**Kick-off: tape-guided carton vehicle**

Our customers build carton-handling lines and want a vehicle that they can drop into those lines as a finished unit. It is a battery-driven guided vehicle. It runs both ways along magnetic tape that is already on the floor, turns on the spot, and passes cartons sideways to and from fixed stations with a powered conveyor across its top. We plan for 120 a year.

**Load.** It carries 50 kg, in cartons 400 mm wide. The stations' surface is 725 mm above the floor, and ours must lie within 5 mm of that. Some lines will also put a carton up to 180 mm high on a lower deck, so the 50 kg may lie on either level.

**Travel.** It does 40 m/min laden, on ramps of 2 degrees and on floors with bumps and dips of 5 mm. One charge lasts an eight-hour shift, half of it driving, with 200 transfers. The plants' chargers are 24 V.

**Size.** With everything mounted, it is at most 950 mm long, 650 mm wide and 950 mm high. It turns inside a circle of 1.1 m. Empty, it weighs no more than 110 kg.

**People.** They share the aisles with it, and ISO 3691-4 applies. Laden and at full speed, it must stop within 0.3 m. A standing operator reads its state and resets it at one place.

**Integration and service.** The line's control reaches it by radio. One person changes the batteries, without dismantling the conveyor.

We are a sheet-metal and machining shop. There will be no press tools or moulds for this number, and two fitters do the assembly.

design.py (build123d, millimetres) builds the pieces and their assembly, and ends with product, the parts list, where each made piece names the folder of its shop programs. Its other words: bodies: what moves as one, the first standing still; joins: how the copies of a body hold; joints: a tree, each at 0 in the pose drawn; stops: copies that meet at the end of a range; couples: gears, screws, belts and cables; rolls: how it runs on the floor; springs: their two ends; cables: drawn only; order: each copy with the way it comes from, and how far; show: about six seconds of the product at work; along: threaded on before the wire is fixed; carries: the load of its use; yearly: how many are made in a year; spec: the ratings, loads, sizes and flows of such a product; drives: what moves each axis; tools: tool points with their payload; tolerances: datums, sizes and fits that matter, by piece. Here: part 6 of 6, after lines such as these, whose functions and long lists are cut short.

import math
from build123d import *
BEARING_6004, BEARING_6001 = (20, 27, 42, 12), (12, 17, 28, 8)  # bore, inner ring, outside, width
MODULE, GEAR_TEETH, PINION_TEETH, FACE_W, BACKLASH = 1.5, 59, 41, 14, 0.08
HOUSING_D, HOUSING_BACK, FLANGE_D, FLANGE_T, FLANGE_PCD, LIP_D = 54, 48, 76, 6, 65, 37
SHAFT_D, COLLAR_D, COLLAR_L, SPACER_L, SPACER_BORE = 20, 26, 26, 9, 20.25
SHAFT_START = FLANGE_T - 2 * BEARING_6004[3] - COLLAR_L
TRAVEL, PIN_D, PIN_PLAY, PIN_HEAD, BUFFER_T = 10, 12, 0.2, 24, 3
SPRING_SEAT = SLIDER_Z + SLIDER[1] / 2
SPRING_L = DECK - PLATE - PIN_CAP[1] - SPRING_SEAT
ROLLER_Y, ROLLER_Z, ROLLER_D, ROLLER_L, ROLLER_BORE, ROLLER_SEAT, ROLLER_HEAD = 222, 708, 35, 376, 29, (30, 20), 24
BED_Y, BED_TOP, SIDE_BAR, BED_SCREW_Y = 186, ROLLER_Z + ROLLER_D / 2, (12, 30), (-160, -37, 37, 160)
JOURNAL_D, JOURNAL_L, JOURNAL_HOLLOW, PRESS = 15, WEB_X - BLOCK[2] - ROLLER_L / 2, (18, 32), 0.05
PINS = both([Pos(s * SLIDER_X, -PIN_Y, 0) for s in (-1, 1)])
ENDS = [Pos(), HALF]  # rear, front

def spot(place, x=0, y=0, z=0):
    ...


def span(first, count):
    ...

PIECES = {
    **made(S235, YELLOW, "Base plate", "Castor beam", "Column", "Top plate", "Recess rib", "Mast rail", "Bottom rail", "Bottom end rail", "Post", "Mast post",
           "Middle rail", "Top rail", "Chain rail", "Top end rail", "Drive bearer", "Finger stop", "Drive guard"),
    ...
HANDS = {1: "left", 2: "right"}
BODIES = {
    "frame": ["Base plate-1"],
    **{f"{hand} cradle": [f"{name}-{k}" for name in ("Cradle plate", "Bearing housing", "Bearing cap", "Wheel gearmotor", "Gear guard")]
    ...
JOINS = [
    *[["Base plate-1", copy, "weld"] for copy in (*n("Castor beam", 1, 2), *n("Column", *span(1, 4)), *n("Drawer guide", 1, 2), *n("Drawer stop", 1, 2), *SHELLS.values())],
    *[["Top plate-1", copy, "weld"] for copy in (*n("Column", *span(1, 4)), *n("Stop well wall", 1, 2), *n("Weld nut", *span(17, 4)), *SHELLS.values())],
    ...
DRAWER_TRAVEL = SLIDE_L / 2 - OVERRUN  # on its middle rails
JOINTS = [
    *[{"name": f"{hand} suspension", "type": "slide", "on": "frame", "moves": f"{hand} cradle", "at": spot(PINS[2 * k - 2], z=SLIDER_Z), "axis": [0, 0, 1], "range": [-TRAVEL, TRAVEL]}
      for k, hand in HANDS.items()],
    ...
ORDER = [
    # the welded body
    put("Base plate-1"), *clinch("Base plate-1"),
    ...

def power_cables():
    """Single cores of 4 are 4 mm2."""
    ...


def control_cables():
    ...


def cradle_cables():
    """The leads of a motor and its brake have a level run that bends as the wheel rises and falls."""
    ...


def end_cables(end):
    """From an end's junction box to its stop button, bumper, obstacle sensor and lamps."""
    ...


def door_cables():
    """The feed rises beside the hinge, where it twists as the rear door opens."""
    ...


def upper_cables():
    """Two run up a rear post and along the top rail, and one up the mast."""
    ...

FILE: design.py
CABLES = [*power_cables(), *control_cables(), *cradle_cables(), *end_cables(ENDS[0]), *end_cables(ENDS[1]), *door_cables(), *upper_cables()]


product = {
    "name": "Two-way magnetic-guided AGV with cross belt conveyor, 50 kg",
    "yearly": 120,
    "pieces": PIECES,
    "bodies": BODIES,
    "joins": JOINS,
    "joints": JOINTS,
    "stops": [
        {"joint": f"{hand} suspension", "at": end, "between": [f"Guide bush-{j}", f"Buffer washer-{j}"]}
        for k, hand in HANDS.items() for end, j in ((TRAVEL, 4 * k - 3), (-TRAVEL, 4 * k - 2))
    ] + [{"joint": "drawer extension", "at": DRAWER_TRAVEL, "between": ["Slide release lever-1", "Slide middle rail-1"]},
         {"joint": "drawer", "at": 0, "between": ["Tray striker-1", "Drawer buffer-1"]}],
    "couples": [
        *[{"follows": f"{hand} pinion", "drive": f"{hand} wheel", "ratio": -GEAR_TEETH / PINION_TEETH, "between": [f"Pinion-{k}", f"Wheel gear-{k}"]} for k, hand in HANDS.items()],
        {"follows": "jackshaft", "drive": "belt", "between": ["Sprocket-2", "Sprocket-1"], "belt": "Roller chain-1"},
        {"follows": "idler", "drive": "belt", "between": ["Roller tube-2", "Roller tube-1"], "belt": "Conveyor belt-1"},
    ],
    "springs": [{"copy": f"Suspension spring-{k}", "from": [f"{HANDS[(k + 1) // 2]} cradle", spot(pin, z=SPRING_SEAT)], "to": ["frame", spot(pin, z=SPRING_SEAT + SPRING_L)]}
                for k, pin in enumerate(PINS, 1)],
    "rolls": {"along": [1, 0, 0], "wheels": [*[[f"{hand} wheel", f"Drive wheel tyre-{k}"] for k, hand in HANDS.items()], *[[f"castor wheel {k}", f"Castor wheel-{k}"] for k in span(1, 4)]]},
    "drives": [
        # 0.32 N m at the motor, through 20:1 and 59:41 at 0.77; 612 degrees a second on a wheel of 125 is 40 m/min, and 2,940 rpm at the motor
        *[{"joint": f"{hand} wheel", "by": [f"Wheel gearmotor-{k}", f"Wheel gearmotor shaft-{k}"], "rated": 7, "peak": 14, "speed": 612, "brake": True} for k, hand in HANDS.items()],
        # 0.19 N m at the motor, through the 30:1 worm at 0.6 and the chain; 600 degrees a second is 0.2 m/s
        {"joint": "belt", "by": ["Belt gearbox-1", "Belt gearbox shaft-1"], "rated": 3.2, "peak": 6, "speed": 600},
    ],
    # The load lies on the belt, which hands it to the bed.
    "tools": [{"on": "Slider bed-1", "at": [0, 0, BED_TOP], "payload_kg": 50}],
    "carries": [{"on": [deck], "newtons": 490} for deck in ("Slider bed-1", "Deck lid-1")],  # the 50 kg may lie on either deck
    # Seats that are held closer than turning usually is: IT6 under the bearings' inner rings, and IT7 on both sides of the journals' press fit.
    "tolerances": {
        "Wheel shaft": {"features": [{"at": [SHAFT_D / 2, 0, z], "size": [-0.007, 0.007]} for z in (SHAFT_START + 6, FLANGE_T - 6)]},
        **{name: {"features": [{"at": [BEARING_6001[0] / 2, 0, JOURNAL_L + 4], "size": "js6"}, {"at": [ROLLER_SEAT[0] / 2, 0, -ROLLER_SEAT[1] / 2], "size": "js7"}]}
           for name in ("Roller journal", "Drive journal")},
        "Roller tube": {"features": [{"at": [ROLLER_SEAT[0] / 2, 0, s * (ROLLER_L - ROLLER_SEAT[1]) / 2], "size": "JS7"} for s in (-1, 1)]},
    },
    # Supply rails and what hangs on them:
    #   battery, 24 V 22 Ah (two 12 V blocks in series), through a 40 A fuse in the drawer, its plug and the 30 A main fuse to the terminal block
    #   charge socket, in the rear recess, through its own 10 A fuse. Its third contact is pulled up to 24 V on the board, and the charger's plug bridges
    #     it to minus: the controller sees that, and two diodes hold FRONT and REAR off, so that the wheels have no torque and stay braked
    #   motor rail, 24 V 26 A at peak, behind the contactor and the fuse block, with a feed for each driver: 1 and 2 (15 A fuses; wheel motors, 5 A rated
    #     and 10 A peak, with their Hall encoders in one cable) and 3 (10 A fuse; belt motor, 3 A and 6 A, cable up a rear post); from key-on the resistor
    #     charges the drivers, so that the contactor closes on 3 V
    #   key switch, behind the 5 A fuse. Run: the gauge, which reads the battery itself, and through its contact (it opens at 21.5 V) the converter.
    #     Brake release: only the brakes, through the brake relay's resting contacts, from the battery or the charger; the vehicle is then pushed with 60 N
    #   logic rail, 24 V 2.5 A, from the converter, whose minus is bonded to the battery's: control board (J1), safety relay, brakes, sensors, lamps, screen, radio
    #   FRONT and REAR, 24 V 0.13 A each, switched on the board: each feeds its end's obstacle and guide sensors and an input of the safety relay.
    #     The end that leads is on from a second before the start; both are on for a turn on the spot, and neither at a station
    #   stop circuit, latched: both stop buttons and both bumpers, through their end's junction box, into the safety relay, each on two channels. Its first
    #     output pair drops the contactor and the belt driver's safe torque off, and takes the second pair with it. The mast's button resets it, and only
    #     while the contactor's mirror contact shows it open
    #   zone circuit, not latched: the second pair gives the wheel drivers their torque (safe torque off, in their bus cable) and feeds the brake relay, which
    #     opens the brakes' own leads. It is on only while FRONT or REAR is, and the inner zone (0.4 m, two channels) of each end that is on is clear; it comes
    #     back by itself 2 s after that. So nothing behind the vehicle stops it, it can back away from what is ahead, and the belt runs whoever stands by.
    #   control board: J1 supply and battery voltage (at 23 V it goes to charge); J2 RS-485 to the drivers in a chain; J3 radio; J4 guide sensors;
    #     J5 front (obstacle sensor with two zones, tag reader, four lamp circuits); J6 rear (obstacle sensor with two zones, two start buttons, charge
    #     interlock, four lamp circuits, speaker); J8 mast and top (screen, three tiers, dock coupler with two lines each way);
    #     J9 safety relay's state, reset, brake relay's coil, FRONT and REAR
    #   of traction with 50 kg: 59 W, the "watts" below. Half the time each, with 200 transfers of 5 s at 45 W, is 323 Wh in 8 hours, and 300 Wh
    #   if it comes back empty; the blocks give 360 Wh down to 23 V. Driven laden without a halt, it lasts 6 hours.
    "cables": CABLES,
    "order": ORDER,
    "show": [
        {"move": {"roll": -500}, "seconds": 1.5},
        {"move": {"belt": 900}, "seconds": 1.5, "steady": True},
        {"light": True, "seconds": 0.5},
        {"move": {"roll": 0}, "seconds": 1.5},
        {"move": {"belt": 0}, "seconds": 1.5, "steady": True},
    ],
    "spec": {"size": [860, None, None], "grams": 80000, "volts": 24, "watts": 60, "run_hours": 8},
}
